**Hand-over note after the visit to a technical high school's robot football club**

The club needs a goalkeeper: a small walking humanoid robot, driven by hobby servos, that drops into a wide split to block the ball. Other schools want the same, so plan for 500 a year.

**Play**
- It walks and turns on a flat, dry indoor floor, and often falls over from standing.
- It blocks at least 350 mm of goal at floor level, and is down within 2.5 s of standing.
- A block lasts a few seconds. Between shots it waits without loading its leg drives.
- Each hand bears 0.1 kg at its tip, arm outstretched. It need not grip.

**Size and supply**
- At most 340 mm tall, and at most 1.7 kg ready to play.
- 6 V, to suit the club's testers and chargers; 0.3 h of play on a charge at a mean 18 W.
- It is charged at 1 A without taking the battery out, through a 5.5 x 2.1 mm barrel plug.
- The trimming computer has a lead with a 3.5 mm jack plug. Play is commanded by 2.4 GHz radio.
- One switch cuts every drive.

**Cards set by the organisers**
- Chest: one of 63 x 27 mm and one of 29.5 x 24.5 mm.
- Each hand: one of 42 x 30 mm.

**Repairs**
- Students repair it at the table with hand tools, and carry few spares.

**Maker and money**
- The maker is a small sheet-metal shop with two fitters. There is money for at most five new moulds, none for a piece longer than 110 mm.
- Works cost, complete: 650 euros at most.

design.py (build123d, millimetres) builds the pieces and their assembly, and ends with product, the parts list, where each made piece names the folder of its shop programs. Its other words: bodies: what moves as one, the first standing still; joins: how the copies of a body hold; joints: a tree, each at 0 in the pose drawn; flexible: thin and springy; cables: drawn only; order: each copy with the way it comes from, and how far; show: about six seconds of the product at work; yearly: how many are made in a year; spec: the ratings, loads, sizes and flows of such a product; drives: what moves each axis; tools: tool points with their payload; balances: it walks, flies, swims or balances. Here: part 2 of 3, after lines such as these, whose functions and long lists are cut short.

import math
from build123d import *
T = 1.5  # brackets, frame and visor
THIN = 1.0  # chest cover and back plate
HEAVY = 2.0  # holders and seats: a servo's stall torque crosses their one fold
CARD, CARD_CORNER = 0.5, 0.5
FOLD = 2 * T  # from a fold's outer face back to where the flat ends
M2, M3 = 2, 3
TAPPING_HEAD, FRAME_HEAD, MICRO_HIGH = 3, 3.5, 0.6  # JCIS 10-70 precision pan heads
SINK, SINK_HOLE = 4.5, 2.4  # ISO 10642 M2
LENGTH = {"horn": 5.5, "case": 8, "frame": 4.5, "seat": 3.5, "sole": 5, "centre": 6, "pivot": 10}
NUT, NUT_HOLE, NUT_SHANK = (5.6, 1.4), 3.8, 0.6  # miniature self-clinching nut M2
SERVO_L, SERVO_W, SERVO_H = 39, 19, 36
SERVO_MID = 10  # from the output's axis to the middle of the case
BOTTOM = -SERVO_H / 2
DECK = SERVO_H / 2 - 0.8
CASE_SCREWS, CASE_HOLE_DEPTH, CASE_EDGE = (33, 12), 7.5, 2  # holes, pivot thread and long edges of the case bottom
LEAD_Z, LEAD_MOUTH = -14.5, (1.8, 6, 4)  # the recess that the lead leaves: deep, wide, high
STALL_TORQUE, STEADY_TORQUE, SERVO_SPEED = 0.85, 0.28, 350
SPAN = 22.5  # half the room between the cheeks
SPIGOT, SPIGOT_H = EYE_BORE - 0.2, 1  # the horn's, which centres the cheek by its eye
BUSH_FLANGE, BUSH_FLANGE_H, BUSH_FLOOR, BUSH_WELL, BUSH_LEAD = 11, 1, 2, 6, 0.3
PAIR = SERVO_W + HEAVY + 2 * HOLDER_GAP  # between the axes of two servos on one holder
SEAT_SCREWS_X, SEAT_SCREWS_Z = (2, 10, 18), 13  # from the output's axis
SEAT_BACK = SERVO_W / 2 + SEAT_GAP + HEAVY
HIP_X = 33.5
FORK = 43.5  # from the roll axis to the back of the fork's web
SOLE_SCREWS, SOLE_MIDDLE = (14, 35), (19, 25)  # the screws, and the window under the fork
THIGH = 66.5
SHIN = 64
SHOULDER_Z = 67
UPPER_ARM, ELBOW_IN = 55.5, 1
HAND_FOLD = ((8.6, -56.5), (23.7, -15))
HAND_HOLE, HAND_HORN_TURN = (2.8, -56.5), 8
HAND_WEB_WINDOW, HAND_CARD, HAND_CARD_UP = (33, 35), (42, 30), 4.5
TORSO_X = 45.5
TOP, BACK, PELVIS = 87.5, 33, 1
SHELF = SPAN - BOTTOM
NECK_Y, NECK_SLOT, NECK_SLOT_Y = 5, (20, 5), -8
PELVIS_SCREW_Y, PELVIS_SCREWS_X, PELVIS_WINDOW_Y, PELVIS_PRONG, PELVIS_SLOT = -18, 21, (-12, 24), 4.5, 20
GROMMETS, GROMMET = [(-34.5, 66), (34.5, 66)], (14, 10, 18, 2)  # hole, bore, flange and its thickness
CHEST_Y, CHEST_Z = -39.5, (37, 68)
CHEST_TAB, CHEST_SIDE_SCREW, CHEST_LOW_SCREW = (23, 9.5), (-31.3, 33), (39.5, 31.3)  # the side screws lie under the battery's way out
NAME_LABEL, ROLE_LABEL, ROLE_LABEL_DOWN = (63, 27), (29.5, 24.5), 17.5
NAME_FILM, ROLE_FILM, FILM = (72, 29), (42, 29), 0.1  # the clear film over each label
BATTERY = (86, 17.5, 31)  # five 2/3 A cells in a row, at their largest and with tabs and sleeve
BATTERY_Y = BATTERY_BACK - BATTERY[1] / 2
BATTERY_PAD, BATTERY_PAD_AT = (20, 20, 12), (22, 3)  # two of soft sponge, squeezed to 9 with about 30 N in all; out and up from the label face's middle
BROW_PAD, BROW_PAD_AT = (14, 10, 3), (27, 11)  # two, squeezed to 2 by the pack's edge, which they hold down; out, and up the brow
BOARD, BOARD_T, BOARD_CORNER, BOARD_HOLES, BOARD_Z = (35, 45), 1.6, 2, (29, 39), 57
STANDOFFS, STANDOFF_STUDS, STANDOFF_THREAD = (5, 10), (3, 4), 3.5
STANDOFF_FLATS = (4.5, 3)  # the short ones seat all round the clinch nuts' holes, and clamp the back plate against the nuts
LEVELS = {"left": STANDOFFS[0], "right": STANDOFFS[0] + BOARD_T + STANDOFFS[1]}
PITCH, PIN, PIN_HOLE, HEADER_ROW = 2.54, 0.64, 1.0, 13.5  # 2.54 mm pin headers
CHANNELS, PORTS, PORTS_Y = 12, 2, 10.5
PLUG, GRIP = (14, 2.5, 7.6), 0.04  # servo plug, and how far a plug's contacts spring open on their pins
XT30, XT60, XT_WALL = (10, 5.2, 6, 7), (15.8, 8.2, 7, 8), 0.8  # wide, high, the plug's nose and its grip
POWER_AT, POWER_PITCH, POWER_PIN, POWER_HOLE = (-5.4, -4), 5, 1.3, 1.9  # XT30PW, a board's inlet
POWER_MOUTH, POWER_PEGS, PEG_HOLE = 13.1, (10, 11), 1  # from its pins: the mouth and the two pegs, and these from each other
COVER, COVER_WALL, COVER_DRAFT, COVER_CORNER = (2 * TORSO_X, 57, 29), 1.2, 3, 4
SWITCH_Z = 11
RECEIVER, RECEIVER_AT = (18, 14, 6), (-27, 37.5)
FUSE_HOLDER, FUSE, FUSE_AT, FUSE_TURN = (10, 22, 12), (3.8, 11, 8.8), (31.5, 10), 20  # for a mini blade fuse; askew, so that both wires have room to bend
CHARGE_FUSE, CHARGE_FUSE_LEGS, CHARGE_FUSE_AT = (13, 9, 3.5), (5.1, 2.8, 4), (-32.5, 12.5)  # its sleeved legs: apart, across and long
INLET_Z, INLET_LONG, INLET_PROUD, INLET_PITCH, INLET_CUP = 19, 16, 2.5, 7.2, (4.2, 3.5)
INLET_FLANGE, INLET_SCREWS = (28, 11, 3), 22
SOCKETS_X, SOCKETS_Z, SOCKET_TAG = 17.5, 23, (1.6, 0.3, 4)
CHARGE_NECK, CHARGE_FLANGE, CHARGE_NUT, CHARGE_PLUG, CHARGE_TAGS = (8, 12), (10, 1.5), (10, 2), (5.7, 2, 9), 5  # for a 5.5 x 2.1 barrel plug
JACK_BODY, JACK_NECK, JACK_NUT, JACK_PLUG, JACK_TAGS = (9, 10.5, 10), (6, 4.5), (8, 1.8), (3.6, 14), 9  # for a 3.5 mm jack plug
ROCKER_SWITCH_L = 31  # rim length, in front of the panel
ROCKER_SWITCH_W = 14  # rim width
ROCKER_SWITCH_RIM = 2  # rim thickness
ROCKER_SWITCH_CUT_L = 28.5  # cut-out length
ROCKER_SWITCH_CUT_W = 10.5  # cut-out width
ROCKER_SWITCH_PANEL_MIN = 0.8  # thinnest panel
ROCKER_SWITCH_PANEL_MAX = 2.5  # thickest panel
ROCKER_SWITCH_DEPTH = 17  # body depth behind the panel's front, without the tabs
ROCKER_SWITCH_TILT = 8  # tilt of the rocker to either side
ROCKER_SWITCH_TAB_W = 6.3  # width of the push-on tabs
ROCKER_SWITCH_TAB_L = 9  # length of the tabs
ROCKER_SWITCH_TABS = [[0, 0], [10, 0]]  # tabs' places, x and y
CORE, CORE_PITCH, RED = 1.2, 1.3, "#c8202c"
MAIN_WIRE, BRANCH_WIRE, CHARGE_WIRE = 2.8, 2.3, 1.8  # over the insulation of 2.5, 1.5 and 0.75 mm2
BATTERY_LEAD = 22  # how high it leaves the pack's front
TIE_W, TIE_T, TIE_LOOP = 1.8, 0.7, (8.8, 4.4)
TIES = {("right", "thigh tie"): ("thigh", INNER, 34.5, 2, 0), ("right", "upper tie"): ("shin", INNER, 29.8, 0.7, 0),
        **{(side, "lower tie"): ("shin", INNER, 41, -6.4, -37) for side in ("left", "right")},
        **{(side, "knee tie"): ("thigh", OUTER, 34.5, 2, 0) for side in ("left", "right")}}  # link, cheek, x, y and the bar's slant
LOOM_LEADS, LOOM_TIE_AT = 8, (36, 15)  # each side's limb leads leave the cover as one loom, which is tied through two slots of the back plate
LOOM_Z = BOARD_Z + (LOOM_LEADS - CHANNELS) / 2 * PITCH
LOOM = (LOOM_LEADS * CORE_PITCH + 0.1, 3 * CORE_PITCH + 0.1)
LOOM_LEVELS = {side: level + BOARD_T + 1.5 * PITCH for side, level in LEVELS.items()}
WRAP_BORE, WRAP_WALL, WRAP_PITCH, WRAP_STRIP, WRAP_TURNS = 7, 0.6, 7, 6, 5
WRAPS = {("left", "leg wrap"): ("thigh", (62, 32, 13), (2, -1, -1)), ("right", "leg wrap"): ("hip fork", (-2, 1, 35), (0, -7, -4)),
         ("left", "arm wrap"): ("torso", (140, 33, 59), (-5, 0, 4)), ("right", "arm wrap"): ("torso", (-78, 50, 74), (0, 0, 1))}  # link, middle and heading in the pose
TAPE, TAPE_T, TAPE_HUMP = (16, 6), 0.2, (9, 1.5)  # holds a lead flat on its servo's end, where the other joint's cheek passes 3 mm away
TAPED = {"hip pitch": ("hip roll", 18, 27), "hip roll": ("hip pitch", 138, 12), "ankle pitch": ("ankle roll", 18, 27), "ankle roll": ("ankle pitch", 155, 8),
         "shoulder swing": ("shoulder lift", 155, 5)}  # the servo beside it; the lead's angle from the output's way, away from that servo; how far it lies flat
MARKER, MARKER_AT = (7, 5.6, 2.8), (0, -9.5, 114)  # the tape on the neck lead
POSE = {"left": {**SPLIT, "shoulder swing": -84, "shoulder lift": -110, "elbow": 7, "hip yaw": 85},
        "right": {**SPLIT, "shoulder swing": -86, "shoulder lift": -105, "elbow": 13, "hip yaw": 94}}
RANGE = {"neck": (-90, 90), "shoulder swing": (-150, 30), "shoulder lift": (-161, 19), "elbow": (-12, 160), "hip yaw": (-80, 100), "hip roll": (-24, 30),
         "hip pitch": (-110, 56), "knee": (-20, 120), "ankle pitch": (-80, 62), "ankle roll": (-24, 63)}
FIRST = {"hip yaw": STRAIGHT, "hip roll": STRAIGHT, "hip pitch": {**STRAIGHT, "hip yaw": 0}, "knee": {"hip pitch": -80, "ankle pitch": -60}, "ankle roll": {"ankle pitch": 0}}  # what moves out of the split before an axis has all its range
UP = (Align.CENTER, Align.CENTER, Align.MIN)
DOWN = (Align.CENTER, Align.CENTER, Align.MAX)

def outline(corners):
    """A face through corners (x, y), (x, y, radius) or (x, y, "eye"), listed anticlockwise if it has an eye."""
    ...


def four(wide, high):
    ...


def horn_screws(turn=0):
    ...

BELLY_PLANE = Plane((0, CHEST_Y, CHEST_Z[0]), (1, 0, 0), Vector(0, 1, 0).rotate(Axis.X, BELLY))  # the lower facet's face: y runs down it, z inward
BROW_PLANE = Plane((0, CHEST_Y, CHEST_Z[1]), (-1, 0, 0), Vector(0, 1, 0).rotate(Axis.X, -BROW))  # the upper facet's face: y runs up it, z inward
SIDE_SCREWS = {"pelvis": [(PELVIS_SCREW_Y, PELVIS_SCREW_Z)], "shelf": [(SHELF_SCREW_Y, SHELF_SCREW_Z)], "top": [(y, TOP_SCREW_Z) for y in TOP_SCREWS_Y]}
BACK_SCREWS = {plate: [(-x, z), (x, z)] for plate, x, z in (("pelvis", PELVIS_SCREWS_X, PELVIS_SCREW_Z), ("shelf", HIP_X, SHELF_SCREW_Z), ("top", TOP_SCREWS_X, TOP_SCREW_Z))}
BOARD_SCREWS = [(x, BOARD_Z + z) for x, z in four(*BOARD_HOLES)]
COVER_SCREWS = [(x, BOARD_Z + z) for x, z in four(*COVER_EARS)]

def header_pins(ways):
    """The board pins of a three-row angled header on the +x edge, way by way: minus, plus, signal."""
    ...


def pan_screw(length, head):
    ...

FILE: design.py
def make_seat_screw():
    return pan_screw(LENGTH["seat"], FRAME_HEAD)


def make_countersunk_screw():
    with BuildPart() as screw:
        Cone(M2 / 2, SINK / 2, (SINK - M2) / 2, align=DOWN)
        Cylinder(M2 / 2, LENGTH["sole"], align=DOWN)
        with BuildSketch():
            RegularPolygon(0.65, 6, major_radius=False)
        extrude(amount=-0.75, mode=Mode.SUBTRACT)
    return screw.part


def button_screw(length):
    with BuildPart() as screw:
        Cylinder(5.7 / 2, 1.65, align=UP)
        fillet(screw.edges().sort_by(Axis.Z)[-1], 1.3)
        Cylinder(M3 / 2, length, align=DOWN)
        with BuildSketch(Plane.XY.offset(1.65)):
            RegularPolygon(1, 6, major_radius=False)
        extrude(amount=-1, mode=Mode.SUBTRACT)
    return screw.part


def make_centre_screw():
    return button_screw(LENGTH["centre"])


def make_pivot_screw():
    return button_screw(LENGTH["pivot"])


def make_clinch_nut():
    """The sheet's far face is z = 0; the groove that the sheet flows into is left out"""
    with BuildPart() as nut:
        Cylinder(NUT[0] / 2, NUT[1], align=UP)
        chamfer(nut.edges().sort_by(Axis.Z)[-1], 0.25)
        Cylinder(NUT_HOLE / 2 + 0.02, NUT_SHANK, align=DOWN)
        Hole(M2 / 2)
    return nut.part


def make_grommet():
    """The panel's outer face is z = 0."""
    hole, bore, flange, thick = GROMMET
    with BuildPart() as grommet:
        with Locations((0, 0, thick / 2), (0, 0, -THIN - thick / 2)):
            Cylinder(flange / 2, thick)
        fillet(grommet.edges(), 0.4 * thick)
        Cylinder(hole / 2, THIN, align=DOWN)
        Hole(bore / 2)
        fillet(grommet.edges().filter_by(GeomType.CIRCLE).filter_by(lambda edge: abs(edge.radius - bore / 2) < 0.01), 0.2 * thick)
    return grommet.part


def standoff(length, stud, flats):
    with BuildPart() as post:
        with BuildSketch():
            RegularPolygon(flats / 2, 6, major_radius=False)
        extrude(amount=length)
        Cylinder(M2 / 2, stud, align=DOWN)
        with Locations((0, 0, length)):
            Hole(M2 / 2, STANDOFF_THREAD)
    return post.part


def make_short_standoff():
    return standoff(STANDOFFS[0], STANDOFF_STUDS[0], STANDOFF_FLATS[0])


def make_long_standoff():
    return standoff(STANDOFFS[1], STANDOFF_STUDS[1], STANDOFF_FLATS[1])


def header(ways):
    """Three rows of angled pins; the board's top is z = 0 and the pins point over its +x edge."""
    edge = BOARD[0] / 2
    with BuildPart() as part:
        with Locations((edge - PITCH / 2, 0, 0)):
            Box(PITCH, ways * PITCH, 3 * PITCH, align=UP)
        for k, (x, y) in enumerate(header_pins(ways)):
            level = (k % 3 + 0.5) * PITCH
            with BuildSketch(Plane.XZ.offset(-y)):
                Polygon((x - PIN / 2, -3), (x + PIN / 2, -3), (x + PIN / 2, level - PIN / 2), (edge + 6, level - PIN / 2), (edge + 6, level + PIN / 2), (x - PIN / 2, level + PIN / 2), align=None)
        extrude(amount=PIN / 2, both=True)
    return part.part


def make_servo_header():
    return header(CHANNELS)


def make_port_header():
    return header(PORTS)


def make_servo_plug():
    """Its mouth is x = 0, its middle contact the x axis; the bevels mark the pulse side."""
    with BuildPart() as plug:
        Box(*PLUG, align=(Align.MIN, Align.CENTER, Align.CENTER))
        chamfer(plug.edges().filter_by(Axis.X).group_by(Axis.Z)[-1], 0.6)
        with Locations(*[(0, 0, k * PITCH) for k in (-1, 0, 1)]):
            Box(13, PIN - GRIP, PIN - GRIP, mode=Mode.SUBTRACT)
            with Locations((PLUG[0], 0, 0)):
                Box(4, CORE + 0.3, CORE + 0.3, mode=Mode.SUBTRACT)
    return plug.part


def xt_section(kind, less=0):
    """An XT connector's keyed section: its minus side, toward -x, is bevelled."""
    x, y = (kind[0] - less) / 2, (kind[1] - less) / 2
    return outline([(x, -y), (x, y), (y / 2 - x, y), (-x, y / 2), (-x, -y / 2), (y / 2 - x, -y)])


def xt_shroud(kind, long):
    """Its mouth is z = 0."""
    body, room = xt_section(kind), xt_section(kind, 2 * XT_WALL + GRIP)
    with BuildPart() as shroud:
        extrude(body, long, dir=(0, 0, -1))
        extrude(room, kind[2] + 0.5, dir=(0, 0, -1), mode=Mode.SUBTRACT)
    return shroud.part


def xt_plug(kind):
    """Its shoulder is z = 0, with the nose below it."""
    grip, nose = xt_section(kind), xt_section(kind, 2 * XT_WALL)
    with BuildPart() as plug:
        extrude(grip, kind[3], dir=(0, 0, 1))
        extrude(nose, kind[2], dir=(0, 0, -1))
    return plug.part


POWER_FACE = Plane((POWER_MOUTH, 0, XT30[1] / 2), (0, 1, 0), (1, 0, 0))


def make_power_socket():
    """Origin between its board pins, on the board's top; the mouth faces +x."""
    shroud, half, level = POWER_FACE * xt_shroud(XT30, POWER_MOUTH - 2), POWER_PIN / 2, XT30[1] / 2
    with BuildPart() as socket:
        add(shroud)
        for hand in (-1, 1):
            with BuildSketch(Plane.XZ.offset(hand * POWER_PITCH / 2)):
                Polygon((-half, -3), (half, -3), (half, level - half), (3, level - half), (3, level + half), (-half, level + half), align=None)
        extrude(amount=half, both=True)
        with Locations(*[(POWER_PEGS[0], hand * POWER_PEGS[1] / 2, 0) for hand in (-1, 1)]):
            Box(3, 2, level, align=UP)
            Cylinder(PEG_HOLE / 2 - 0.1, 2.5, align=DOWN)
    return socket.part


def make_power_plug():
    return xt_plug(XT30)


def make_battery():
    with BuildPart() as pack:
        with BuildSketch():
            SlotOverall(*BATTERY[:2])
        extrude(amount=BATTERY[2])
        fillet(pack.edges().filter_by(Plane.XY), T)
    return pack.part


def make_battery_socket():
    """The flange lies behind its panel, whose rear face is z = 0."""
    shroud = Pos(0, 0, INLET_PROUD) * xt_shroud(XT60, INLET_LONG)
    with BuildPart() as socket:
        with BuildSketch():
            RectangleRounded(*INLET_FLANGE[:2], 3)
            Rectangle(XT60[0] - XT_WALL, XT60[1] / 2, mode=Mode.SUBTRACT)
            with GridLocations(INLET_SCREWS, 1, 2, 1):
                Circle(M2 / 2, mode=Mode.SUBTRACT)
        extrude(amount=-INLET_FLANGE[2])
        extrude(xt_section(XT60, XT_WALL), INLET_FLANGE[2], dir=(0, 0, -1), mode=Mode.SUBTRACT)
        add(shroud)
        with Locations(*[(hand * INLET_PITCH / 2, 0, INLET_PROUD - INLET_LONG) for hand in (-1, 1)]):
            Cylinder(INLET_CUP[0] / 2, INLET_CUP[1], align=DOWN)
    return socket.part


def make_battery_plug():
    return xt_plug(XT60)


def solder_tags(apart, z):
    with Locations((0, apart / 2, z), (0, -apart / 2, z)):
        Box(*SOCKET_TAG, align=DOWN)


def make_charge_socket():
    """Its flange seats on the panel's outer face, z = 0."""
    mouth, pin, deep = CHARGE_PLUG
    with BuildPart() as socket:
        Cylinder(CHARGE_FLANGE[0] / 2, CHARGE_FLANGE[1], align=UP)
        chamfer(socket.edges().sort_by(Axis.Z)[-1], 0.5)
        Cylinder(CHARGE_NECK[0] / 2, CHARGE_NECK[1], align=DOWN)
        with Locations((0, 0, CHARGE_FLANGE[1] - deep)):
            Cylinder(mouth / 2, deep, align=UP, mode=Mode.SUBTRACT)
            Cylinder(pin / 2, deep - 1, align=UP)
        solder_tags(CHARGE_TAGS, -CHARGE_NECK[1])
    return socket.part


def make_computer_socket():
    """Its body seats on the panel's inner face, z = 0."""
    with BuildPart() as socket:
        Box(*JACK_BODY, align=DOWN)
        chamfer(socket.edges().filter_by(Axis.Z), 0.5)
        Cylinder(JACK_NECK[0] / 2, JACK_NECK[1], align=UP)
        with Locations((0, 0, JACK_NECK[1])):
            Hole(JACK_PLUG[0] / 2, JACK_PLUG[1])
        solder_tags(JACK_TAGS, -JACK_BODY[2])
    return socket.part


def panel_nut(flats, high, bore):
    with BuildPart() as nut:
        with BuildSketch():
            RegularPolygon(flats / 2, 6, major_radius=False)
            Circle(bore / 2, mode=Mode.SUBTRACT)
        extrude(amount=high)
    return nut.part


def make_charge_nut():
    return panel_nut(*CHARGE_NUT, CHARGE_NECK[0])


def make_computer_nut():
    return panel_nut(*JACK_NUT, JACK_NECK[0])


def make_fuse_holder():
    """A wire leaves each end; the fuse's body stands on top."""
    with BuildPart() as holder:
        Box(*FUSE_HOLDER, align=UP)
        fillet(holder.edges().filter_by(Axis.Z), 2)
        with Locations((0, 0, FUSE_HOLDER[2])):
            Box(*FUSE, align=UP)
    return holder.part


def make_charge_fuse():
    """It lies flat on z = 0; both legs point along +x, and a wire is soldered to each under its sleeve."""
    apart, across, long = CHARGE_FUSE_LEGS
    with BuildPart() as fuse:
        Box(*CHARGE_FUSE, align=UP)
        fillet(fuse.edges(), 1)
        with BuildSketch(Plane.YZ):
            with Locations((-apart / 2, CHARGE_FUSE[2] / 2), (apart / 2, CHARGE_FUSE[2] / 2)):
                Circle(across / 2)
        extrude(amount=CHARGE_FUSE[0] / 2 + long)
    return fuse.part


def make_receiver():
    with BuildPart() as receiver:
        Box(*RECEIVER, align=UP)
        fillet(receiver.edges().filter_by(Axis.Z), 1.5)
    return receiver.part


def make_rocker_switch_housing():
    with BuildPart() as housing:
        with Locations((0, 0, ROCKER_SWITCH_RIM / 2)):
            Box(ROCKER_SWITCH_L, ROCKER_SWITCH_W, ROCKER_SWITCH_RIM)
        fillet(housing.edges().filter_by(Axis.Z), 1)
        chamfer(housing.faces().sort_by(Axis.Z)[-1].edges(), 0.5)
        with Locations((0, 0, -ROCKER_SWITCH_DEPTH / 2)):
            Box(ROCKER_SWITCH_CUT_L - 0.3, ROCKER_SWITCH_CUT_W - 0.3, ROCKER_SWITCH_DEPTH)
        with BuildSketch(Plane.XZ):  # snap wedges at both ends; their slopes take every panel thickness
            end = ROCKER_SWITCH_CUT_L / 2 - 0.2
            Polygon((end, -ROCKER_SWITCH_PANEL_MIN), (end + 0.75, -ROCKER_SWITCH_PANEL_MAX - 0.4), (end, -ROCKER_SWITCH_DEPTH * 0.65), align=None)
            mirror(about=Plane.YZ)
        extrude(amount=ROCKER_SWITCH_CUT_W * 0.22, both=True)
        with Locations((0, 0, -2.5 - ROCKER_SWITCH_L / 10)):  # well for the rocker
            Box(ROCKER_SWITCH_CUT_L - 2.3, ROCKER_SWITCH_CUT_W - 1.7, ROCKER_SWITCH_L, align=(Align.CENTER, Align.CENTER, Align.MIN), mode=Mode.SUBTRACT)
        with Locations(Location((0, 0, ROCKER_SWITCH_RIM / 2), (90, 0, 0))):
            Cylinder(0.65, ROCKER_SWITCH_CUT_W - 0.8, mode=Mode.SUBTRACT)  # the rocker's pivots snap in here
        with Locations(*[(x, y, -ROCKER_SWITCH_DEPTH - ROCKER_SWITCH_TAB_L / 2) for x, y in ROCKER_SWITCH_TABS]):
            Box(0.8, ROCKER_SWITCH_TAB_W, ROCKER_SWITCH_TAB_L)
        with Locations(*[Location((x, y, -ROCKER_SWITCH_DEPTH - ROCKER_SWITCH_TAB_L * 0.6), (0, 90, 0)) for x, y in ROCKER_SWITCH_TABS]):
            Cylinder(ROCKER_SWITCH_TAB_W / 7, 2, mode=Mode.SUBTRACT)
    return housing.part


def make_rocker_switch_rocker():
    r, slope = ROCKER_SWITCH_CUT_L / 2 - 1.3, math.tan(math.radians(ROCKER_SWITCH_TILT))
    top = ROCKER_SWITCH_RIM / 2 + 0.3  # height of the V's bottom above the pivot
    with BuildPart() as level:
        with BuildSketch(Plane.XZ):
            Circle(r)
            Polygon((0, top), (r, top + r * slope), (r, -2), (-r, -2), (-r, top + r * slope), align=None, mode=Mode.INTERSECT)
        extrude(amount=ROCKER_SWITCH_CUT_W / 2 - 1, both=True)
        with Locations(Location((0, 0, 0), (90, 0, 0))):
            Cylinder(0.6, ROCKER_SWITCH_CUT_W - 0.9)
        with BuildSketch(Plane(Location((0.55 * r, 0, top + 0.55 * r * slope), (0, -ROCKER_SWITCH_TILT, 0)))):
            Rectangle(r * 0.4, 0.6)  # I: on
        extrude(amount=-0.2, mode=Mode.SUBTRACT)
        with BuildSketch(Plane(Location((-0.55 * r, 0, top + 0.55 * r * slope), (0, ROCKER_SWITCH_TILT, 0)))):
            Circle(r * 0.2)  # O: off
            Circle(r * 0.2 - 0.5, mode=Mode.SUBTRACT)
        extrude(amount=-0.2, mode=Mode.SUBTRACT)
    with BuildPart() as rocker:
        with Locations(Location((0, 0, ROCKER_SWITCH_RIM / 2), (0, -ROCKER_SWITCH_TILT, 0))):
            add(level.part)
    return rocker.part


def cable_tie(loop):
    """Closed round a bundle that runs along x and lies on z = 0."""
    with BuildPart() as tie:
        with BuildSketch(Plane.YZ):
            with Locations((0, loop[1] / 2)):
                RectangleRounded(loop[0] + 2 * TIE_T, loop[1] + 2 * TIE_T, 1)
                RectangleRounded(*loop, 0.3, mode=Mode.SUBTRACT)
        extrude(amount=TIE_W / 2, both=True)
        with Locations((0, -loop[0] / 2, loop[1] + TIE_T / 2)):
            Box(3.2, 3.2, 2.4, align=UP)
    return tie.part


def make_cable_tie():
    return cable_tie(TIE_LOOP)


def make_loom_tie():
    return cable_tie((LOOM[0], LOOM[1] + THIN))


def make_lead_tape():
    """It lies on z = 0, and the lead runs under it along x."""
    foot, (wide, high) = TAPE[0] / 2, TAPE_HUMP
    under = [(-foot, 0), (-wide / 2 - 1, 0), (-wide / 2, high), (wide / 2, high), (wide / 2 + 1, 0), (foot, 0)]
    over = [(y + math.copysign(TAPE_T / 2, y), z + TAPE_T) for y, z in reversed(under)]
    with BuildPart() as tape:
        with BuildSketch(Plane.YZ):
            Polygon(*under, *over, align=None)
        extrude(amount=TAPE[1] / 2, both=True)
    return tape.part


def film(size, label):
    """It lies on z = 0, and is drawn over the label in its middle."""
    with BuildPart() as sheet:
        with BuildSketch():
            RectangleRounded(*size, 1)
        extrude(amount=FILM)
        Box(label[0] + 2 * FILM, label[1] + 2 * FILM, CARD + FILM, align=UP)
        Box(*label, CARD, align=UP, mode=Mode.SUBTRACT)
    return sheet.part


def make_name_film():
    return film(NAME_FILM, NAME_LABEL)


def make_role_film():
    return film(ROLE_FILM, ROLE_LABEL)


def make_lead_marker():
    """The lead runs along its x."""
    with BuildPart() as sleeve:
        with BuildSketch(Plane.YZ):
            SlotOverall(*MARKER[1:])
            SlotOverall(2 * CORE_PITCH + CORE + 0.2, CORE + 0.2, mode=Mode.SUBTRACT)
        extrude(amount=MARKER[0] / 2, both=True)
    return sleeve.part


def make_spiral_wrap():
    """The leads run along its z."""
    length = WRAP_TURNS * WRAP_PITCH
    with BuildPart() as wrap:
        with BuildLine():
            helix = Helix(WRAP_PITCH, length, (WRAP_BORE + WRAP_WALL) / 2, (0, 0, -length / 2))
        with BuildSketch(Plane.XZ):
            with Locations(((WRAP_BORE + WRAP_WALL) / 2, -length / 2)):
                Rectangle(WRAP_WALL, WRAP_STRIP)
        sweep(path=helix, is_frenet=True)
    return wrap.part


# ---------------------------------------------------------------- axes, given for the standing robot's left side

X, Y, Z = Vector(1, 0, 0), Vector(0, 1, 0), Vector(0, 0, 1)
FLIP = Rot(180, 0, 0)
HIP_Z = PAIR - FORK
KNEE_Z = HIP_Z - THIGH
ANKLE_Z = KNEE_Z - SHIN
SOLE_Z = ANKLE_Z + PAIR - FORK - T
SHOULDER_X = TORSO_X + SPAN
LIFT_X, LIFT_Z = SHOULDER_X + SERVO_MID, SHOULDER_Z - PAIR
SIDES = {"left": 1, "right": -1}

# axis: link it is on, link it moves, link with the servo's case, servo's origin, way to its motor end, way of its output
AXES = {
    "neck": ("torso", "head", "head", (0, NECK_Y, TOP + SPAN), Y, -Z),
    "shoulder swing": ("torso", "shoulder", "shoulder", (SHOULDER_X, 0, SHOULDER_Z), Y, -X),
    "shoulder lift": ("shoulder", "upper arm", "shoulder", (LIFT_X, SERVO_MID, LIFT_Z), -X, -Y),
    "elbow": ("upper arm", "hand", "upper arm", (LIFT_X - ELBOW_IN, SERVO_MID, LIFT_Z - UPPER_ARM), X, -Y),
    "hip yaw": ("torso", "hip fork", "torso", (HIP_X, 0, SPAN), Y, -Z),
    "hip roll": ("hip fork", "hip", "hip", (HIP_X - SERVO_MID, 0, -FORK), X, -Y),
    "hip pitch": ("hip", "thigh", "hip", (HIP_X, -SERVO_MID, HIP_Z), Y, -X),
    "knee": ("thigh", "shin", "thigh", (HIP_X, -SERVO_MID, KNEE_Z), -Y, -X),
    "ankle pitch": ("shin", "ankle", "ankle", (HIP_X, -SERVO_MID, ANKLE_Z), Y, -X),
    "ankle roll": ("ankle", "foot", "ankle", (HIP_X - SERVO_MID, 0, ANKLE_Z + PAIR), X, -Y),
}
EVERY_AXIS = [("left", "neck"), *[(side, axis) for side in SIDES for axis in AXES if axis != "neck"]]


def named(side, word):
    return word if word in ("torso", "head", "neck") else f"{side} {word}"


def sided(side, vector):
    vector = Vector(vector)
    return Vector(SIDES[side] * vector.X, vector.Y, vector.Z)


def frame(origin, x, z):
    return Location(Plane(origin, x, z))


def move(side, angles):
    """Joint values for angles that count from straight legs and hanging arms."""
    return {named(side, axis): angle - POSE[side][axis] for axis, angle in angles.items()}


def servo_frame(side, axis):
    return frame(*[sided(side, v) for v in AXES[axis][3:]])


def turning(side, axis):
    """The axis's direction; like angles move the two sides as mirror images."""
    return -sided(side, AXES[axis][5]) * SIDES[side]


def stand(floor):
    """Where the pose carries each link."""
    links = {"torso": Pos(0, 0, floor)}
    for side, axis in EVERY_AXIS:
        at = servo_frame(side, axis).position
        links[named(side, AXES[axis][1])] = links[named(side, AXES[axis][0])] * Pos(at) * Location((0, 0, 0), turning(side, axis), POSE[side][axis]) * Pos(-at)
    return links


stance = stand(-(stand(0)["left foot"] * Pos(HIP_X, 0, SOLE_Z)).position.Z)


def point(link, place, at=(0, 0, 0)):
    return (stance[link] * place * Pos(at)).position


def heading(link, place, way):
    return point(link, place, way) - point(link, place)


def listed(vector, digits=3):
    return [round(v, digits) + 0.0 for v in vector]


# ---------------------------------------------------------------- putting it together

HERE = Pos(0, 0, 0)
places, bodies, joins, joints, drives, order = {}, {"torso": []}, [], [], [], []


def put(piece, link, place):
    """Adds a copy of the piece to a link, and gives the copy's name."""
    places.setdefault(piece, []).append(stance[link] * place)
    bodies.setdefault(link, []).append(name := f"{piece}-{len(places[piece])}")
    return name


def step(names, link, way, travel, place=HERE):
    return {"put": names, "from": listed(heading(link, place, way), 5), "travel": travel}


def screws(piece, link, place, points, travel=10):
    """Screws whose heads bear on the plane z = 0 of that place."""
    return step([put(piece, link, place * Pos(x, y, 0)) for x, y in points], link, Z, travel, place)


def nuts(sheet, link, place, points, grip=2 * T):
    """Clinch nuts in that sheet, for the screws of that place."""
    pressed = screws("Clinch nut", link, place * Pos(0, 0, -grip) * FLIP, [(x, -y) for x, y in points], 4)
    joins.extend([nut, sheet, "press"] for nut in pressed["put"])  # clinched: the sheet flows into the nut's groove
    return pressed


def group(name, steps):
    order.append({"group": name, "steps": steps})
    return ["@" + name]


class Hinge:
    """One servo with its horn, screws and bush: the joint, its drive and the steps that fit them.
    Each servo is driven to its middle on a tester, and its horn goes on for CENTRED. The horn's four holes on 23 teeth give steps of 3.9 degrees,
    so the best of its four turns leaves 2 degrees at most to the controller's trim."""

    def __init__(self, side, axis):
        on, moves, holder = (named(side, word) for word in AXES[axis][:3])
        self.holder, self.driven = holder, moves if holder == on else on
        self.place, self.name = servo_frame(side, axis), named(side, axis)
        self.turned = self.place * Rot(0, 0, {"neck": 45, "elbow": HAND_HORN_TURN * SIDES[side]}.get(axis, 0))
        self.unit = [put("Servo case", holder, self.place), put("Servo output", self.driven, self.turned)]
        joints.append({"name": self.name, "type": "hinge", "on": on, "moves": moves, "at": listed(point(on, self.place)),
                       "axis": listed(heading(on, HERE, turning(side, axis)), 6), "range": [end - POSE[side][axis] for end in RANGE[axis]]})
        if axis in FIRST:
            joints[-1]["after"] = move(side, {other: angle for other, angle in FIRST[axis].items() if other != axis})
        drives.append({"joint": self.name, "by": self.unit, "rated": STEADY_TORQUE, "peak": STALL_TORQUE, "speed": SERVO_SPEED, "brake": False})

    def along(self, names, way, travel):
        return step(names, self.holder, way, travel, self.place)

    def slide(self, names, link, travel, hand=1):
        """A fork comes up over the servo, or (hand -1) the servo into its fork; a last short move seats the cheek on the horn's spigot."""
        aside = heading(self.holder, self.place, Z) * hand * (SPIGOT_H + 0.1)
        return {"put": names, "path": [listed(aside), listed(aside + heading(link, HERE, -Z) * travel)]}

    def servo(self, way=Z):
        return self.along(self.unit, way, 45)

    def case_screws(self, t=HEAVY, count=4):
        points = [(SERVO_MID + x, y) for x, y in four(*CASE_SCREWS)][:count]
        return screws("Case screw", self.holder, self.place * Pos(0, 0, BOTTOM - t) * FLIP, points)

    def horn(self, way=Z):
        return self.along([put("Horn", self.driven, self.turned * Pos(0, 0, SPAN))], way, 10)

    def horn_screws(self):
        return screws("Horn screw", self.driven, self.turned * Pos(0, 0, SPAN + T), horn_screws())

    def centre_screw(self):
        return screws("Centre screw", self.driven, self.turned * Pos(0, 0, SPAN + SPIGOT_H), [(0, 0)])

    def close(self):
        """Bush and screws of a hinge that is carried on both sides, once its fork is on."""
        foot = self.place * Pos(0, 0, BOTTOM - HEAVY) * FLIP
        return [self.along([put("Pivot bush", self.holder, foot)], -Z, 8), screws("Pivot screw", self.holder, foot * Pos(0, 0, BUSH_FLOOR), [(0, 0)], 16),
                self.horn_screws(), self.centre_screw()]


hinges = {key: Hinge(*key) for key in EVERY_AXIS}


def lead_mouth(side, axis):
    """Where the lead leaves that servo's end; x points into the case."""
    return hinges[side, axis].place * Pos(SERVO_MID - SERVO_L / 2, 0, LEAD_Z)


def tapes(side, axes):
    steps = []
    for axis in axes:
        hinge, place = hinges[side, axis], lead_mouth(side, axis) * Pos(0, 0, 0.7) * Rot(0, -90, 0)
        steps.append(step([put("Lead tape", hinge.holder, place)], hinge.holder, Z, 10, place))
        joins.append([steps[-1]["put"][0], hinge.unit[0], "glue"])
    return steps


def servo_pair(side, link, first, second, upside_down=False):
    """Two crossed servos on their holder."""
    middle = sum(((hinge.place * Pos(SERVO_MID, 0, 0)).position for hinge in (first, second)), Vector()) / 2
    piece = "Left holder" if (side == "left") != upside_down else "Right holder"
    holder = put(piece, named(side, link), Pos(middle) * Rot(0, 180 * upside_down, 0))
    taped = [axis for axis in TAPED if AXES[axis][2] == link]
    return [{"put": [holder]}, first.servo(), first.case_screws(), second.servo(), second.case_screws(), *tapes(side, taped)]


def seated_servo(hinge, columns):
    """The seat under a link's end, and the knee or elbow servo on it."""
    output = (hinge.place * Pos(Z)).position - hinge.place.position
    place = frame((hinge.place * Pos(SERVO_MID, 0, 0)).position, Z.cross(output), output)
    face = frame(hinge.place.position + Z * (SEAT_BACK + T), (hinge.place * Pos(X)).position - hinge.place.position, Z)
    return [step([put("Servo seat", hinge.holder, place)], hinge.holder, -Z, 25),
            screws("Seat screw", hinge.holder, face, [(x, hand * SEAT_SCREWS_Z) for x in columns for hand in (-1, 1)], 6),
            step(hinge.unit, hinge.holder, -Z, 25), hinge.case_screws(), hinge.horn()]


def leg_frame(side, word):
    """Of thigh and shin: x down the link, y forward."""
    return frame(sided(side, (HIP_X, -SERVO_MID, HIP_Z if word == "thigh" else KNEE_Z)), -Z, -X)


def tie_place(side, word, cheek, x, y, slant):
    hand = SIDES[side] * cheek
    return leg_frame(side, word) * Pos(x, y, hand * SPAN) * Rot(0, 0, slant) * Rot(0, 90 - 90 * hand, 0)


def ties(side, brackets):
    names = {put("Cable tie", named(side, spot[0]), tie_place(side, *spot)): brackets[spot[0]] for (on, _), spot in TIES.items() if on == side}
    joins.extend([name, bracket, "tie"] for name, bracket in names.items())
    return {"put": list(names), "in_place": "tied"}


def wrap_place(side, name):
    word, middle, way = WRAPS[side, name]
    return stance[named(side, word)].inverse() * frame(middle, Y.cross(Vector(way)), way)

def build_leg(side):
    yaw, roll, pitch, knee, ankle, tilt = (hinges[side, axis] for axis in list(AXES)[4:])
    link, hand = lambda word: named(side, word), SIDES[side]
    under = Pos(hand * HIP_X, 0, SOLE_Z)
    fork = put("Roll fork", link("foot"), frame(tilt.place.position, hand * X, hand * Y))
    foot = group(link("foot"), [{"put": [fork]}, nuts(fork, link("foot"), under * FLIP, four(*SOLE_SCREWS)), step([put(f"{side.title()} sole", link("foot"), under)], link("foot"), -Z, 20),
                                screws("Countersunk screw", link("foot"), under * FLIP, four(*SOLE_SCREWS))])
    lower = group(link("ankle"), [*servo_pair(side, "ankle", ankle, tilt, True), ankle.horn(), tilt.horn(), tilt.slide(foot, link("foot"), 60), *tilt.close()])
    shin = put("Shin", link("shin"), leg_frame(side, "shin"))
    thigh = put("Thigh", link("thigh"), leg_frame(side, "thigh"))
    upper = group(link("thigh"), [{"put": [thigh]}, *seated_servo(knee, SEAT_SCREWS_X[:2]), knee.slide([shin], link("shin"), 45), *knee.close()])
    hip = group(link("hip"), [*servo_pair(side, "hip", pitch, roll), pitch.horn(), roll.horn()])
    fork = put("Roll fork", link("hip fork"), frame(roll.place.position, hand * X, -hand * Y))
    bearing = step([put("Yaw bearing", "torso", Pos(hand * HIP_X, 0, SPAN - DECK))], "torso", Z, 10)
    return group(link("leg"), [{"put": [fork]}, yaw.horn(-Z), yaw.horn_screws(), bearing, yaw.servo(-Z), yaw.centre_screw(), roll.slide(hip, link("hip"), 50, -1), *roll.close(),
                               pitch.slide(upper, link("thigh"), 40), *pitch.close(), ankle.slide(lower, link("ankle"), 60, -1), *ankle.close(),
                               ties(side, {"thigh": thigh, "shin": shin})])


def side_face(side, out=0):
    """The torso's side, seen from outside on the left and from inside on the right: x and y are the torso's y and z."""
    return frame((SIDES[side] * (TORSO_X + out), 0, 0), Y, X)


def at_side(side, points, out=0):
    """The place and the points of screws that go into that side."""
    return (side_face(side, out), points) if side == "left" else (side_face(side, out) * FLIP, [(y, -z) for y, z in points])


def side_screws(side, points, out=0):
    return screws("Frame screw", "torso", *at_side(side, points, out))


def frame_nuts(sheet, word):
    """In that plate's tabs, for the side plates and the back plate."""
    return [*[nuts(sheet, "torso", *at_side(side, SIDE_SCREWS[word])) for side in SIDES], nuts(sheet, "torso", BACK_FACE, BACK_SCREWS[word], THIN + T)]


def back_screws(word):
    return screws("Frame screw", "torso", BACK_FACE, BACK_SCREWS[word])


def build_shoulder(side):
    swing, lift = hinges[side, "shoulder swing"], hinges[side, "shoulder lift"]
    block = group(named(side, "shoulder"), [*servo_pair(side, "shoulder", swing, lift), lift.horn()])
    plate = put("Side plate", "torso", side_face(side, -T if side == "left" else 0))
    return group(named(side, "side"), [{"put": [plate]}, nuts(plate, "torso", *at_side(side, [CHEST_SIDE_SCREW], THIN), THIN + T),
                                       swing.horn(-Z), swing.horn_screws(), swing.along(block, -Z, 20), swing.centre_screw()])


def build_arm(side):
    lift, elbow, hand = hinges[side, "shoulder lift"], hinges[side, "elbow"], SIDES[side]
    wrist, link = frame(elbow.place.position, hand * X, -hand * Y), named(side, "hand")
    start, end = map(Vector, HAND_FOLD)
    outward = (end - start).normalized().rotate(Axis.Z, -90)
    web = wrist * frame((start + end) / 2 + outward * FOLD, end - start, outward)
    paddle, name_card = put("Hand", link, wrist), put("Hand card", link, Pos(0, -HAND_CARD_UP, 0) * web)
    joins.append([name_card, paddle, "glue"])  # taped on
    fist = group(link, [{"put": [paddle]}, step([name_card], link, Z, 10, web)])
    arm = put("Upper arm", named(side, "upper arm"), frame(lift.place.position, hand * X, -hand * Y))
    return group(named(side, "arm"), [{"put": [arm]}, *seated_servo(elbow, SEAT_SCREWS_X[::2]), elbow.slide(fist, link, 40), *elbow.close()])


MARKER_PLACE = frame(MARKER_AT, Z, Y)
BACK_FACE = frame((0, BACK + THIN, 0), -X, Y)  # x to the robot's right, y up


def build_head():
    """Two of the neck servo's corner screws hold the visor; the other two only close its case."""
    neck, plate = hinges["left", "neck"], put("Top plate", "torso", HERE)
    rear = [(SERVO_MID + x, y) for x, y in four(*CASE_SCREWS)[2:]]
    return group("head", [{"put": [plate]}, *frame_nuts(plate, "top"), neck.horn(-Z), neck.horn_screws(), neck.servo(-Z), neck.centre_screw(),
                          {"put": [put("Lead marker", "head", MARKER_PLACE)], "in_place": "wound"}, step([put("Visor", "head", HERE)], "head", Z, 45), neck.case_screws(T, 2),
                          screws("Horn screw", "head", neck.place * Pos(0, 0, BOTTOM) * FLIP, rear)])


def build_chest():
    """The pads in the cover are squeezed by the pack: they press it against the shelf and its stops, and keep it off the cover and its own leads."""
    cover, face = put("Chest cover", "torso", HERE), frame((0, CHEST_Y, sum(CHEST_Z) / 2), X, -Y)
    belly = Location(BELLY_PLANE) * Pos(0, ROLE_LABEL_DOWN, 0) * FLIP
    stuck = [*[("Brow pad", Location(BROW_PLANE) * Pos(hand * BROW_PAD_AT[0], BROW_PAD_AT[1], THIN)) for hand in (-1, 1)],
             *[("Battery pad", face * Pos(hand * BATTERY_PAD_AT[0], BATTERY_PAD_AT[1], -THIN) * FLIP) for hand in (-1, 1)],
             ("Name label", face), ("Name film", face), ("Role label", belly), ("Role film", belly)]
    steps = [step([put(piece, "torso", place)], "torso", Z, 30, place) for piece, place in stuck]
    joins.extend([each["put"][0], cover, "glue"] for each in steps)  # pads, labels and films are self-adhesive
    return group("chest", [{"put": [cover]}, *steps])


SWITCH_FACE = BACK_FACE * Pos(0, SWITCH_Z, 0)
CHARGE_FACE, JACK_FACE = BACK_FACE * Pos(SOCKETS_X, SOCKETS_Z, 0), BACK_FACE * Pos(-SOCKETS_X, SOCKETS_Z, -THIN)
RECEIVER_PLACE = frame((RECEIVER_AT[0], BACK + THIN, RECEIVER_AT[1]), X, Y)
BOARDS = {side: frame((0, BACK + THIN + LEVELS[side], BOARD_Z), SIDES[side] * X, Y) for side in SIDES}  # each faces the side that it drives
CHANNEL_OF = {"hip yaw": 10, "shoulder swing": 7, "shoulder lift": 6, "elbow": 5, "hip pitch": 4, "hip roll": 3, "knee": 2, "ankle roll": 1, "ankle pitch": 0, "neck": 11}  # from below
LINK_PORT, HOST_PORT = 0, 1  # the host port takes the receiver on the left board, and the computer's socket on the right


def servo_socket(side, axis):
    return BOARDS[side] * Pos(BOARD[0] / 2, -SIDES[side] * (CHANNEL_OF[axis] - (CHANNELS - 1) / 2) * PITCH, BOARD_T + 1.5 * PITCH)


def port_socket(side, port):
    return BOARDS[side] * Pos(0, PORTS_Y, 0) * Rot(0, 0, 180) * Pos(BOARD[0] / 2, (port - (PORTS - 1) / 2) * PITCH, BOARD_T + 1.5 * PITCH)


def power_socket(side):
    return BOARDS[side] * Pos(*POWER_AT, BOARD_T) * Rot(0, 0, 180)


def build_board(side):
    """A board with its soldered sockets, and the steps that plug in its leads."""
    top = BOARDS[side] * Pos(0, 0, BOARD_T)
    board = put("Controller board", "torso", BOARDS[side])
    sockets = [put("Servo header", "torso", top), put("Port header", "torso", top * Pos(0, PORTS_Y, 0) * Rot(0, 0, 180)), put("Power socket", "torso", power_socket(side))]
    plugs = [[put("Servo plug", "torso", servo_socket(*key)) for key in EVERY_AXIS if key[0] == side],
             [put("Servo plug", "torso", port_socket(side, port)) for port in (LINK_PORT, HOST_PORT)],
             [put("Power plug", "torso", power_socket(side) * Location(POWER_FACE))]]
    joins.extend([socket, board, "solder"] for socket in sockets)
    joins.extend([plug, socket, "press"] for socket, row in zip(sockets, plugs) for plug in row)  # held by their spring contacts
    return (group(f"{side} board", [{"put": [board]}, step(sockets, "torso", Y, 12)]),
            [step([plug], "torso", X * way, 16, BOARDS[side]) for row, way in zip(plugs, (1, -1, -1)) for plug in row])


def loom_tie_place(side):
    """On the back plate's inner face; the loom runs down the outer one, along this place's x."""
    return frame((SIDES[side] * LOOM_TIE_AT[0], BACK, LOOM_TIE_AT[1]), -SIDES[side] * Z, Y)


def build_back():
    plate = put("Back plate", "torso", HERE)
    switch = [put("Switch housing", "torso", SWITCH_FACE), put("Switch rocker", "rocker", SWITCH_FACE)]
    receiver, grommets = put("Receiver", "torso", RECEIVER_PLACE), screws("Grommet", "torso", BACK_FACE, GROMMETS)
    sockets = [step([put(piece, "torso", place)], "torso", way, 20) for piece, place, way in (
        ("Charge socket", CHARGE_FACE, Y), ("Charge nut", CHARGE_FACE * Pos(0, 0, -THIN) * FLIP, -Y), ("Computer socket", JACK_FACE, -Y), ("Computer nut", JACK_FACE * Pos(0, 0, THIN), Y))]
    joins.extend([[switch[0], plate, "snap"], *[[grommet, plate, "snap"] for grommet in grommets["put"]]])
    joins.append([receiver, plate, "glue"])  # on foam tape
    joints.append({"name": "power switch", "type": "hinge", "on": "torso", "moves": "rocker", "at": listed(point("torso", SWITCH_FACE, Z * ROCKER_SWITCH_RIM / 2)), "axis": [0, 0, 1],
                   "range": [0, 2 * ROCKER_SWITCH_TILT], "holds_by": switch})
    return plate, group("back", [{"put": [plate]}, nuts(plate, "torso", BACK_FACE, BOARD_SCREWS + COVER_SCREWS, THIN), screws("Short standoff", "torso", BACK_FACE, BOARD_SCREWS),
                                 grommets, *sockets, step(switch, "torso", Y, 30), step([receiver], "torso", Y, 10)])


INLET_FACE, FUSE_PLACE = frame((0, PELVIS_WINDOW_Y[0] + FOLD, INLET_Z), X, -Y), Pos(*FUSE_AT, SHELF + T) * Rot(0, 0, FUSE_TURN)
CHARGE_FUSE_PLACE = Pos(*CHARGE_FUSE_AT, SHELF + T)
BELLY_SCREWS = (Location(BELLY_PLANE) * FLIP, [(hand * CHEST_LOW_SCREW[0], -CHEST_LOW_SCREW[1]) for hand in (-1, 1)])
stance["rocker"] = stance["torso"]
legs, sides, arms, boards = ({side: build(side) for side in SIDES} for build in (build_leg, build_shoulder, build_arm, build_board))
head, chest, (back_plate, back) = build_head(), build_chest(), build_back()
pelvis, shelf = put("Pelvis plate", "torso", HERE), put("Servo shelf", "torso", HERE)
fuses = [put("Fuse holder", "torso", FUSE_PLACE), put("Charge fuse", "torso", CHARGE_FUSE_PLACE)]
socket, plug = put("Battery socket", "torso", INLET_FACE), put("Battery plug", "torso", INLET_FACE * Pos(0, 0, INLET_PROUD))
loom_ties = [put("Loom tie", "torso", loom_tie_place(side)) for side in SIDES]
joins.extend([fuse, shelf, "glue"] for fuse in fuses)  # on foam tape
joins.append([plug, socket, "press"])  # held by its spring contacts
joins.extend([tie, back_plate, "tie"] for tie in loom_ties)

# Pelvis, back plate and shelf are screwed into a frame first; each leg slides into it, to the end of its notch, and is screwed fast before the next.
# A lead comes with its servo, so the limbs are on before any plug; the pack goes in last and is then plugged, with the switch off
order += [
    {"put": [pelvis]}, *frame_nuts(pelvis, "pelvis"), nuts(pelvis, "torso", *BELLY_SCREWS, THIN + T),
    step([socket], "torso", Y, 12), screws("Frame screw", "torso", INLET_FACE * Pos(0, 0, T), [(hand * INLET_SCREWS / 2, 0) for hand in (-1, 1)]),
    step(back, "torso", Y, 30), back_screws("pelvis"),
    step(group("shelf", [{"put": [shelf]}, *frame_nuts(shelf, "shelf")]), "torso", -Y, 30), back_screws("shelf"),
    *[each for side, hand in SIDES.items() for each in (step(legs[side], "torso", X * hand, 70), hinges[side, "hip yaw"].case_screws(T))],
    step(fuses, "torso", Z, 20),
    *[each for side, hand in SIDES.items() for each in ({"put": sides[side], "path": [[8 * hand, 0, 0], [8 * hand, 0, 90]]}, side_screws(side, SIDE_SCREWS["pelvis"] + SIDE_SCREWS["shelf"]))],
    step(head, "torso", Z, 30), *[side_screws(side, SIDE_SCREWS["top"]) for side in SIDES], back_screws("top"),
    *[each for side in SIDES for lift in [hinges[side, "shoulder lift"]] for each in (lift.slide(arms[side], named(side, "upper arm"), 45), *lift.close())],
    step(boards["left"][0], "torso", Y, 20),
    screws("Long standoff", "torso", BACK_FACE * Pos(0, 0, LEVELS["left"] + BOARD_T), BOARD_SCREWS, 20), step(boards["right"][0], "torso", Y, 20),
    screws("Frame screw", "torso", BACK_FACE * Pos(0, 0, LEVELS["right"] + BOARD_T), BOARD_SCREWS), *boards["left"][1], *boards["right"][1],
    {"put": loom_ties, "in_place": "tied"},
    step([put("Back cover", "torso", BACK_FACE * Pos(0, BOARD_Z, 0) * Rot(0, 0, 180))], "torso", Y, 35), screws("Frame screw", "torso", BACK_FACE * Pos(0, 0, COVER_WALL), COVER_SCREWS),
    {"put": [put("Spiral wrap", named(side, WRAPS[side, name][0]), wrap_place(side, name)) for side, name in WRAPS], "in_place": "wound"},
    step([put("Battery", "torso", Pos(0, BATTERY_Y, SHELF + T))], "torso", -Y, 30), step([plug], "torso", -Y, 20),
    step(chest, "torso", -Y, 30), *[side_screws(side, [CHEST_SIDE_SCREW], THIN) for side in SIDES], screws("Frame screw", "torso", *BELLY_SCREWS),
]

# ---------------------------------------------------------------- leads

ANKLE = ["ankle pitch", "ankle roll"]
LOWER_LEG, ARM = [*ANKLE, "knee"], ["elbow", "shoulder lift", "shoulder swing"]
LEG = [*LOWER_LEG, "hip roll", "hip pitch"]

# The looms, from the boards outward: the leads that lie on each other, then their way in the pose, link by link and from tie to tie.
# Every lead hangs in a loop at the joints that it passes, and is ordered to its length
WAYS = {
    "left": [
        (LEG + ARM, ["cover's slot", (54, 43, 110), (47, 41, 98), "loom tie"]),
        (["hip pitch"], [(34, 43, 67), (13, 28, 60), "hip fork", (5, 8, 60), (6, -9, 61), (15, -17, 62), "hip", (45, -19, 62), (52, -15, 58)]),
        (["hip roll"], [(35, 47, 69), (21, 34, 34), "hip fork", (9, 12, 13), (3, -4, 9), (3, -13, 11)]),
        (LOWER_LEG, [(35, 40, 61), (36, 49, 48), (28, 59, 45), (18, 60, 39), (17, 54, 29), (30, 45, 23), "leg wrap's start", "leg wrap's end"]),  # a bow behind the hip: the ankle leads pass under the hip block when the straight leg is raised
        (["knee"], ["thigh", (87, 18, 5), (90, 13, 12), (81, 17, 25), (69, 24, 35), (68, 25, 41), (73, 24, 48), "knee tie", (93, 22, 45), (101, 19, 38), (109, 12, 37)]),
        (ANKLE, ["thigh", (86, 13, 3), (99, -1, 12), (113, -14, 30), "shin", (124, -31, 38), "lower tie"]),
        (["ankle roll"], ["shin", (141, -38, 19), (135, -40, 15), (123, -37, 21), (118, -30, 37), (123, -27, 48)]),
        (["ankle pitch"], ["shin", (144, -37, 19), (141, -41, 12), (131, -40, 11), (131, -30, 16), (146, -29, 12), "ankle", (163, -33, 11), (173, -30, 13)]),
        (ARM, [(43, 43, 62), (54, 48, 34), (70, 51, 22), (100, 52, 18), (135, 50, 20), (157, 42, 27), (161, 36, 36), "arm wrap's start", "arm wrap's end", (105, 32, 88)]),
        (["elbow"], ["shoulder", (100, 21, 97), "upper arm", (99, 3, 92), (114, -11, 91), (129, -18, 98), (134, -16, 105)]),
        (["shoulder lift"], ["shoulder", (93, 25, 95), (93, 8, 99), (96, -7, 103), (93, -16, 107)]),
        (["shoulder swing"], [(101, 34, 104), (99, 22, 130), "shoulder", (95, 6, 144)]),
        (["hip yaw"], [(36, 40, 136), (36, 32, 135), (37, 22, 137), (35, 19, 147), (29, 16, 154), (24, 7, 153), (23, -8, 150), (20, -18, 147), (13, -19, 145), (6, -11, 143), (11, -7, 127), (15, -7, 116), (21, -15, 104), (27, -16, 104)]),
        (["neck"], [(37, 39, 137), (35, 30, 136), (29, 16, 140), (4, -3, 145), (0, -7, 156), "head", (0, -9, 168), "marker", (0, -7, 192)]),
    ],
    "right": [
        (LEG + ARM, ["cover's slot", (-55, 51, 111), (-48, 44, 100), "loom tie"]),
        (LEG, [(-28, 38, 69), (-14, 32, 58)]),
        (["hip pitch"], ["hip fork", (-6, 12, 52), (-3, -9, 59), (-17, -19, 62), "hip", (-48, -18, 61), (-54, -13, 58)]),
        ([*LOWER_LEG, "hip roll"], ["leg wrap's start", "leg wrap's end"]),
        (["hip roll"], ["hip fork", (-12, -23, 15), (-15, -41, 6), (-26, -52, 3), (-39, -41, 3), (-43, -28, 6), (-35, -24, 8), (-21, -28, 5), (-10, -28, 6), (-7, -25, 11)]),
        (LOWER_LEG, ["hip fork", (-13, -28, 17)]),
        (["knee"], ["hip", (-26, -29, 15), (-42, -26, 16), "thigh", (-58, -20, 20), (-75, -8, 27), (-78, 8, 29), (-71, 22, 32), (-66, 30, 41), (-68, 31, 46), "knee tie", (-88, 31, 46), (-98, 29, 37), (-106, 24, 36)]),
        (ANKLE, ["hip", (-24, -32, 16), (-35, -31, 22), "thigh", (-48, -28, 35), (-61, -24, 46), "thigh tie", (-93, -24, 56), "shin", (-107, -29, 57), (-120, -26, 53), "upper tie"]),
        (["ankle roll"], ["shin", (-143, -21, 36), (-140, -26, 23), (-129, -22, 22), (-121, -17, 36), (-126, -13, 48)]),
        (["ankle pitch"], ["shin", (-155, -16, 37), (-163, -19, 32), (-154, -19, 19), "lower tie", (-131, -25, 36), (-129, -15, 22), (-136, -12, 16), (-148, -11, 11), "ankle", (-171, -11, 11), (-176, -7, 13)]),
        (ARM, [(-43, 43, 65), (-56, 50, 48), (-70, 51, 44), "arm wrap's start", "arm wrap's end", (-81, 35, 109)]),
        (["elbow"], ["shoulder", (-87, 20, 107), (-93, 9, 97), "upper arm", (-105, -2, 91), (-118, -13, 91), (-128, -21, 97), (-134, -21, 106)]),
        (["shoulder lift"], ["shoulder", (-87, 19, 113), (-96, -3, 111), (-94, -15, 110)]),
        (["shoulder swing"], [(-85, 28, 122), (-93, 18, 138), "shoulder", (-91, 5, 145)]),
        (["hip yaw"], [(-37, 51, 137), (-35, 33, 138), (-36, 25, 140), (-36, 18, 147), (-30, 13, 154), (-24, 6, 152), (-21, -6, 148), (-19, -15, 145), (-10, -20, 146), (-6, -18, 147), (-6, -6, 136), (-12, -8, 117), (-17, -13, 105), (-24, -17, 104)]),
    ],
    "signal": [
        (["link"], [(-37, 47, 109), (-32, 48, 101), (-23, 47, 100), (-3, 47, 101), (24, 53, 104), (34, 55, 112), (39, 56, 124)]),
        (["radio"], [(-39, 41, 120), (-37, 39, 127), (-26, 36, 125)]),
        (["computer"], [(39, 49, 137), (35, 40, 138), (31, 30, 136), (19, 22, 127), (8, 12, 108), (12, 10, 101)]),
    ],
    "power": [
        (["pack plus"], [(4, -33, 118), (4, -33, 109), (4, -30, 93)]),
        (["pack minus"], [(-3, -33, 118), (-3, -34, 107), (-3, -32, 96)]),
        (["feed plus"], [(2, 17, 92), (1, 20, 99), (4, 22, 113), (11, 27, 119), (20, 28, 119)]),
        (["fused plus"], [(41, -12, 127), (40, -7, 140), (27, 5, 141), (15, 6, 126), (2, 7, 107), (-5, 9, 95)]),
        (["left minus", "left plus"], [(-37, 37, 134), (-32, 19, 134), (-14, 17, 117)]),
        (["left plus"], [(-3, 14, 101)]),
        (["left minus"], [(-8, 20, 102), (-6, 18, 94)]),
        (["right minus", "right plus"], [(37, 50, 128), (37, 40, 132), (25, 22, 129), (16, 16, 124)]),
        (["right plus"], [(3, 9, 104)]),
        (["right minus"], [(-3, 20, 100), (-3, 18, 94)]),
        (["tap plus"], [(-10, 15, 102)]),
        (["charge plus"], [(-13, 7, 106), (-13, 8, 99)]),
        (["charge minus"], [(-13, 9, 91)]),
    ],
}


def station(link, place, spread=CORE_PITCH):
    """Where a lead is held: the link, the point, its heading (the place's x) and the step from core to core (along its y)."""
    return link, point(link, place), heading(link, place, X), heading(link, place, Y * spread)


def lay(start, free, end=None):
    """Stations through the free points (link, point) and on to the end, if there is one; the twist is spread over them."""
    spots, (ahead, across), laid = [start[1], *[at for _, at in free], *([end[1]] if end else [])], start[2:], []
    for k, at in enumerate(spots[1:], 1):
        back, on = at - spots[k - 1], spots[k + 1] - at if k + 1 < len(spots) else at - spots[k - 1]
        way = (back * on.length ** 2 + on * back.length ** 2).normalized() if k <= len(free) else end[2] * math.copysign(1, end[2].dot(back))
        across, ahead = (across - (ahead + way) * (way.dot(across) / (1 + way.dot(ahead)))).normalized() * CORE_PITCH, way
        laid.append((at, ahead, across))
    twist = math.atan(ahead.dot(across.cross(end[3])) / across.dot(end[3])) if end else 0
    turned = [(at, way, side * math.cos(twist * k / len(laid)) + way.cross(side) * math.sin(twist * k / len(laid))) for k, (at, way, side) in enumerate(laid, 1)]
    last = [(end[0], end[1], ahead, end[3] * math.copysign(1, end[3].dot(turned[-1][2])))] if end else []
    return [(link, *rest) for (link, _), rest in zip(free, turned)] + last


def loom(side, ends, holds, stack):
    """The stations of each lead between its two ends."""
    paths = {name: [stops[0]] for name, stops in ends.items()}
    for names, way in WAYS[side]:
        heads = [paths[name][-1] for name in names]
        trunk, link, free = [(heads[0][0], sum((head[1] for head in heads), Vector()) / len(heads), *heads[0][2:])], "torso", []
        hand = math.copysign(stack, (heads[-1][1] - heads[0][1]).dot(heads[0][2].cross(heads[0][3])))
        for word in way:
            if isinstance(word, tuple):
                free.append((link, Vector(word)))
            elif word in holds:
                trunk, free = trunk + lay(trunk[-1], free, holds[word]), []
            else:
                link = named(side, word)
        for stop in ends[names[0]][1:] if len(names) == 1 else [None]:
            trunk, free = trunk + lay(trunk[-1], free, stop), []
        for k, name in enumerate(names):
            paths[name] += [(on, at + ahead.cross(across).normalized() * (hand * (k - (len(names) - 1) / 2)), ahead, across) for on, at, ahead, across in trunk[1:]]
    return paths


def core(path, colour, d=CORE, k=0):
    return {"d": d, "finish": f"{colour} plastic", "through": [[link, listed(at + across * k, 2), listed(ahead)] for link, at, ahead, across in path]}


def at_plug(socket):
    return station("torso", socket * Pos(PLUG[0] - 1, 0, 0) * Rot(90, 0, 0), PITCH)


def at_servo(side, axis):
    """The last stations of a servo's lead. A taped one lies flat on the case's end, and bends into its recess."""
    link, mouth = hinges[side, axis].holder, lead_mouth(side, axis)
    if axis not in TAPED:
        return [station(link, mouth * Pos(1, 0, 0))]
    partner, angle, run = TAPED[axis]
    flat = mouth * Rot(math.copysign(angle, (mouth.inverse() * hinges[side, partner].place).position.Y), 0, 0)
    return [station(link, flat * Pos(x, 0, z) * Rot(0, slope, 0)) for x, z, slope in ((-0.9, run, 90), (-0.75, 2.5, 90), (1, -1.4, 40))]


def leaving(place, x=0, y=0, z=0, spread=CORE_PITCH):
    """A wire that leaves that point of a place on the torso along the place's z."""
    return station("torso", place * Pos(x, y, z) * Rot(0, -90, 0), spread)


def at_power_plug(side, pole):
    return leaving(power_socket(side) * Location(POWER_FACE), pole * POWER_PITCH / 2, z=XT30[3])


def at_inlet(pole, x=0):
    return leaving(INLET_FACE * FLIP, pole * INLET_PITCH / 2 + x, z=INLET_LONG + INLET_CUP[1] - INLET_PROUD)


def at_switch(lug, x=0, back=0):
    """Soldered to the lug's upper edge."""
    along, up = ROCKER_SWITCH_TABS[lug]
    return leaving(SWITCH_FACE * Pos(along + x, up + ROCKER_SWITCH_TAB_W / 2, back + 1.5 - ROCKER_SWITCH_DEPTH - ROCKER_SWITCH_TAB_L) * Rot(-90, 0, 0))


def at_charge_socket(pole):
    return leaving(CHARGE_FACE * FLIP, y=-pole * CHARGE_TAGS / 2, z=CHARGE_NECK[1] + SOCKET_TAG[2])


def beside(held, back, aside, down=0):
    """A thin wire that is soldered, from above on the robot's right, to the flank of that terminal."""
    return held[0], held[1] - Vector(aside, back, down), (X - Z).normalized(), Y * CORE_PITCH


def at_fuse(end):
    return leaving(FUSE_PLACE * Pos(0, end * FUSE_HOLDER[1] / 2, FUSE_HOLDER[2] / 2) * Rot(-90 * end, 0, 0))


def at_charge_fuse(leg):
    apart, _, long = CHARGE_FUSE_LEGS
    return leaving(CHARGE_FUSE_PLACE * Pos(CHARGE_FUSE[0] / 2 + long, leg * apart / 2, CHARGE_FUSE[2] / 2) * Rot(0, 90, 0))


def at_battery(pole):
    """The lead comes out from under the pack's sleeve, and points down its front."""
    return leaving(Pos(pole * INLET_PITCH / 2, BATTERY_Y - BATTERY[1] / 2, SHELF + T + BATTERY_LEAD) * Rot(140, 0, 0))


ENDS = {side: {axis: (at_plug(servo_socket(side, axis)), *at_servo(side, axis)) for on, axis in EVERY_AXIS if on == side} for side in SIDES}
ENDS["signal"] = {"link": (at_plug(port_socket("left", LINK_PORT)), at_plug(port_socket("right", LINK_PORT))),
                  "radio": (at_plug(port_socket("left", HOST_PORT)), leaving(RECEIVER_PLACE * Pos(5, -RECEIVER[1] / 2, RECEIVER[2] / 2) * Rot(90, 0, 0) * Rot(0, 0, 90))),
                  "computer": (at_plug(port_socket("right", HOST_PORT)), leaving(JACK_FACE, z=-JACK_BODY[2] - SOCKET_TAG[2], spread=JACK_TAGS / 2))}
ENDS["power"] = {"pack plus": (at_battery(1), leaving(INLET_FACE, INLET_PITCH / 2, z=INLET_PROUD + XT60[3])), "pack minus": (at_battery(-1), leaving(INLET_FACE, -INLET_PITCH / 2, z=INLET_PROUD + XT60[3])),
                 "feed plus": (at_inlet(1), at_fuse(1)), "fused plus": (at_fuse(-1), at_switch(1)),
                 **{f"{side} plus": (at_power_plug(side, 1), at_switch(0, back=(1 + hand) * 1.5)) for side, hand in SIDES.items()},
                 **{f"{side} minus": (at_power_plug(side, -1), at_inlet(-1, -hand * BRANCH_WIRE / 2)) for side, hand in SIDES.items()},
                 "tap plus": (at_charge_fuse(1), at_switch(1, back=4.5)), "charge plus": (at_charge_fuse(-1), at_charge_socket(1)),
                 "charge minus": (at_charge_socket(-1), beside(at_inlet(-1), INLET_CUP[1] / 2, INLET_CUP[0] / 2))}
WIRES = {"pack": MAIN_WIRE, "feed": MAIN_WIRE, "fused": MAIN_WIRE, "left": BRANCH_WIRE, "right": BRANCH_WIRE, "tap": BRANCH_WIRE, "charge": CHARGE_WIRE}
HOLDS = {(side, word): station(named(side, spot[0]), tie_place(side, *spot) * Pos(0, 0, (T + TIE_LOOP[1]) / 2)) for (side, word), spot in TIES.items()}
HOLDS.update({(side, f"{name}'s {word}"): station(named(side, spot[0]), wrap_place(side, name) * Pos(0, 0, end * (WRAP_TURNS * WRAP_PITCH + WRAP_STRIP) / 2) * Rot(0, -90, 0))
              for (side, name), spot in WRAPS.items() for word, end in (("start", -1), ("end", 1))})
HOLDS.update({(side, "cover's slot"): station("torso", Pos(hand * (TORSO_X - 2), BACK + THIN + LOOM_LEVELS[side], LOOM_Z)) for side, hand in SIDES.items()})
HOLDS.update({(side, "loom tie"): station("torso", loom_tie_place(side) * Pos(0, 0, THIN + LOOM[1] / 2) * Rot(90, 0, 0)) for side in SIDES})
HOLDS["left", "marker"] = station("head", MARKER_PLACE)
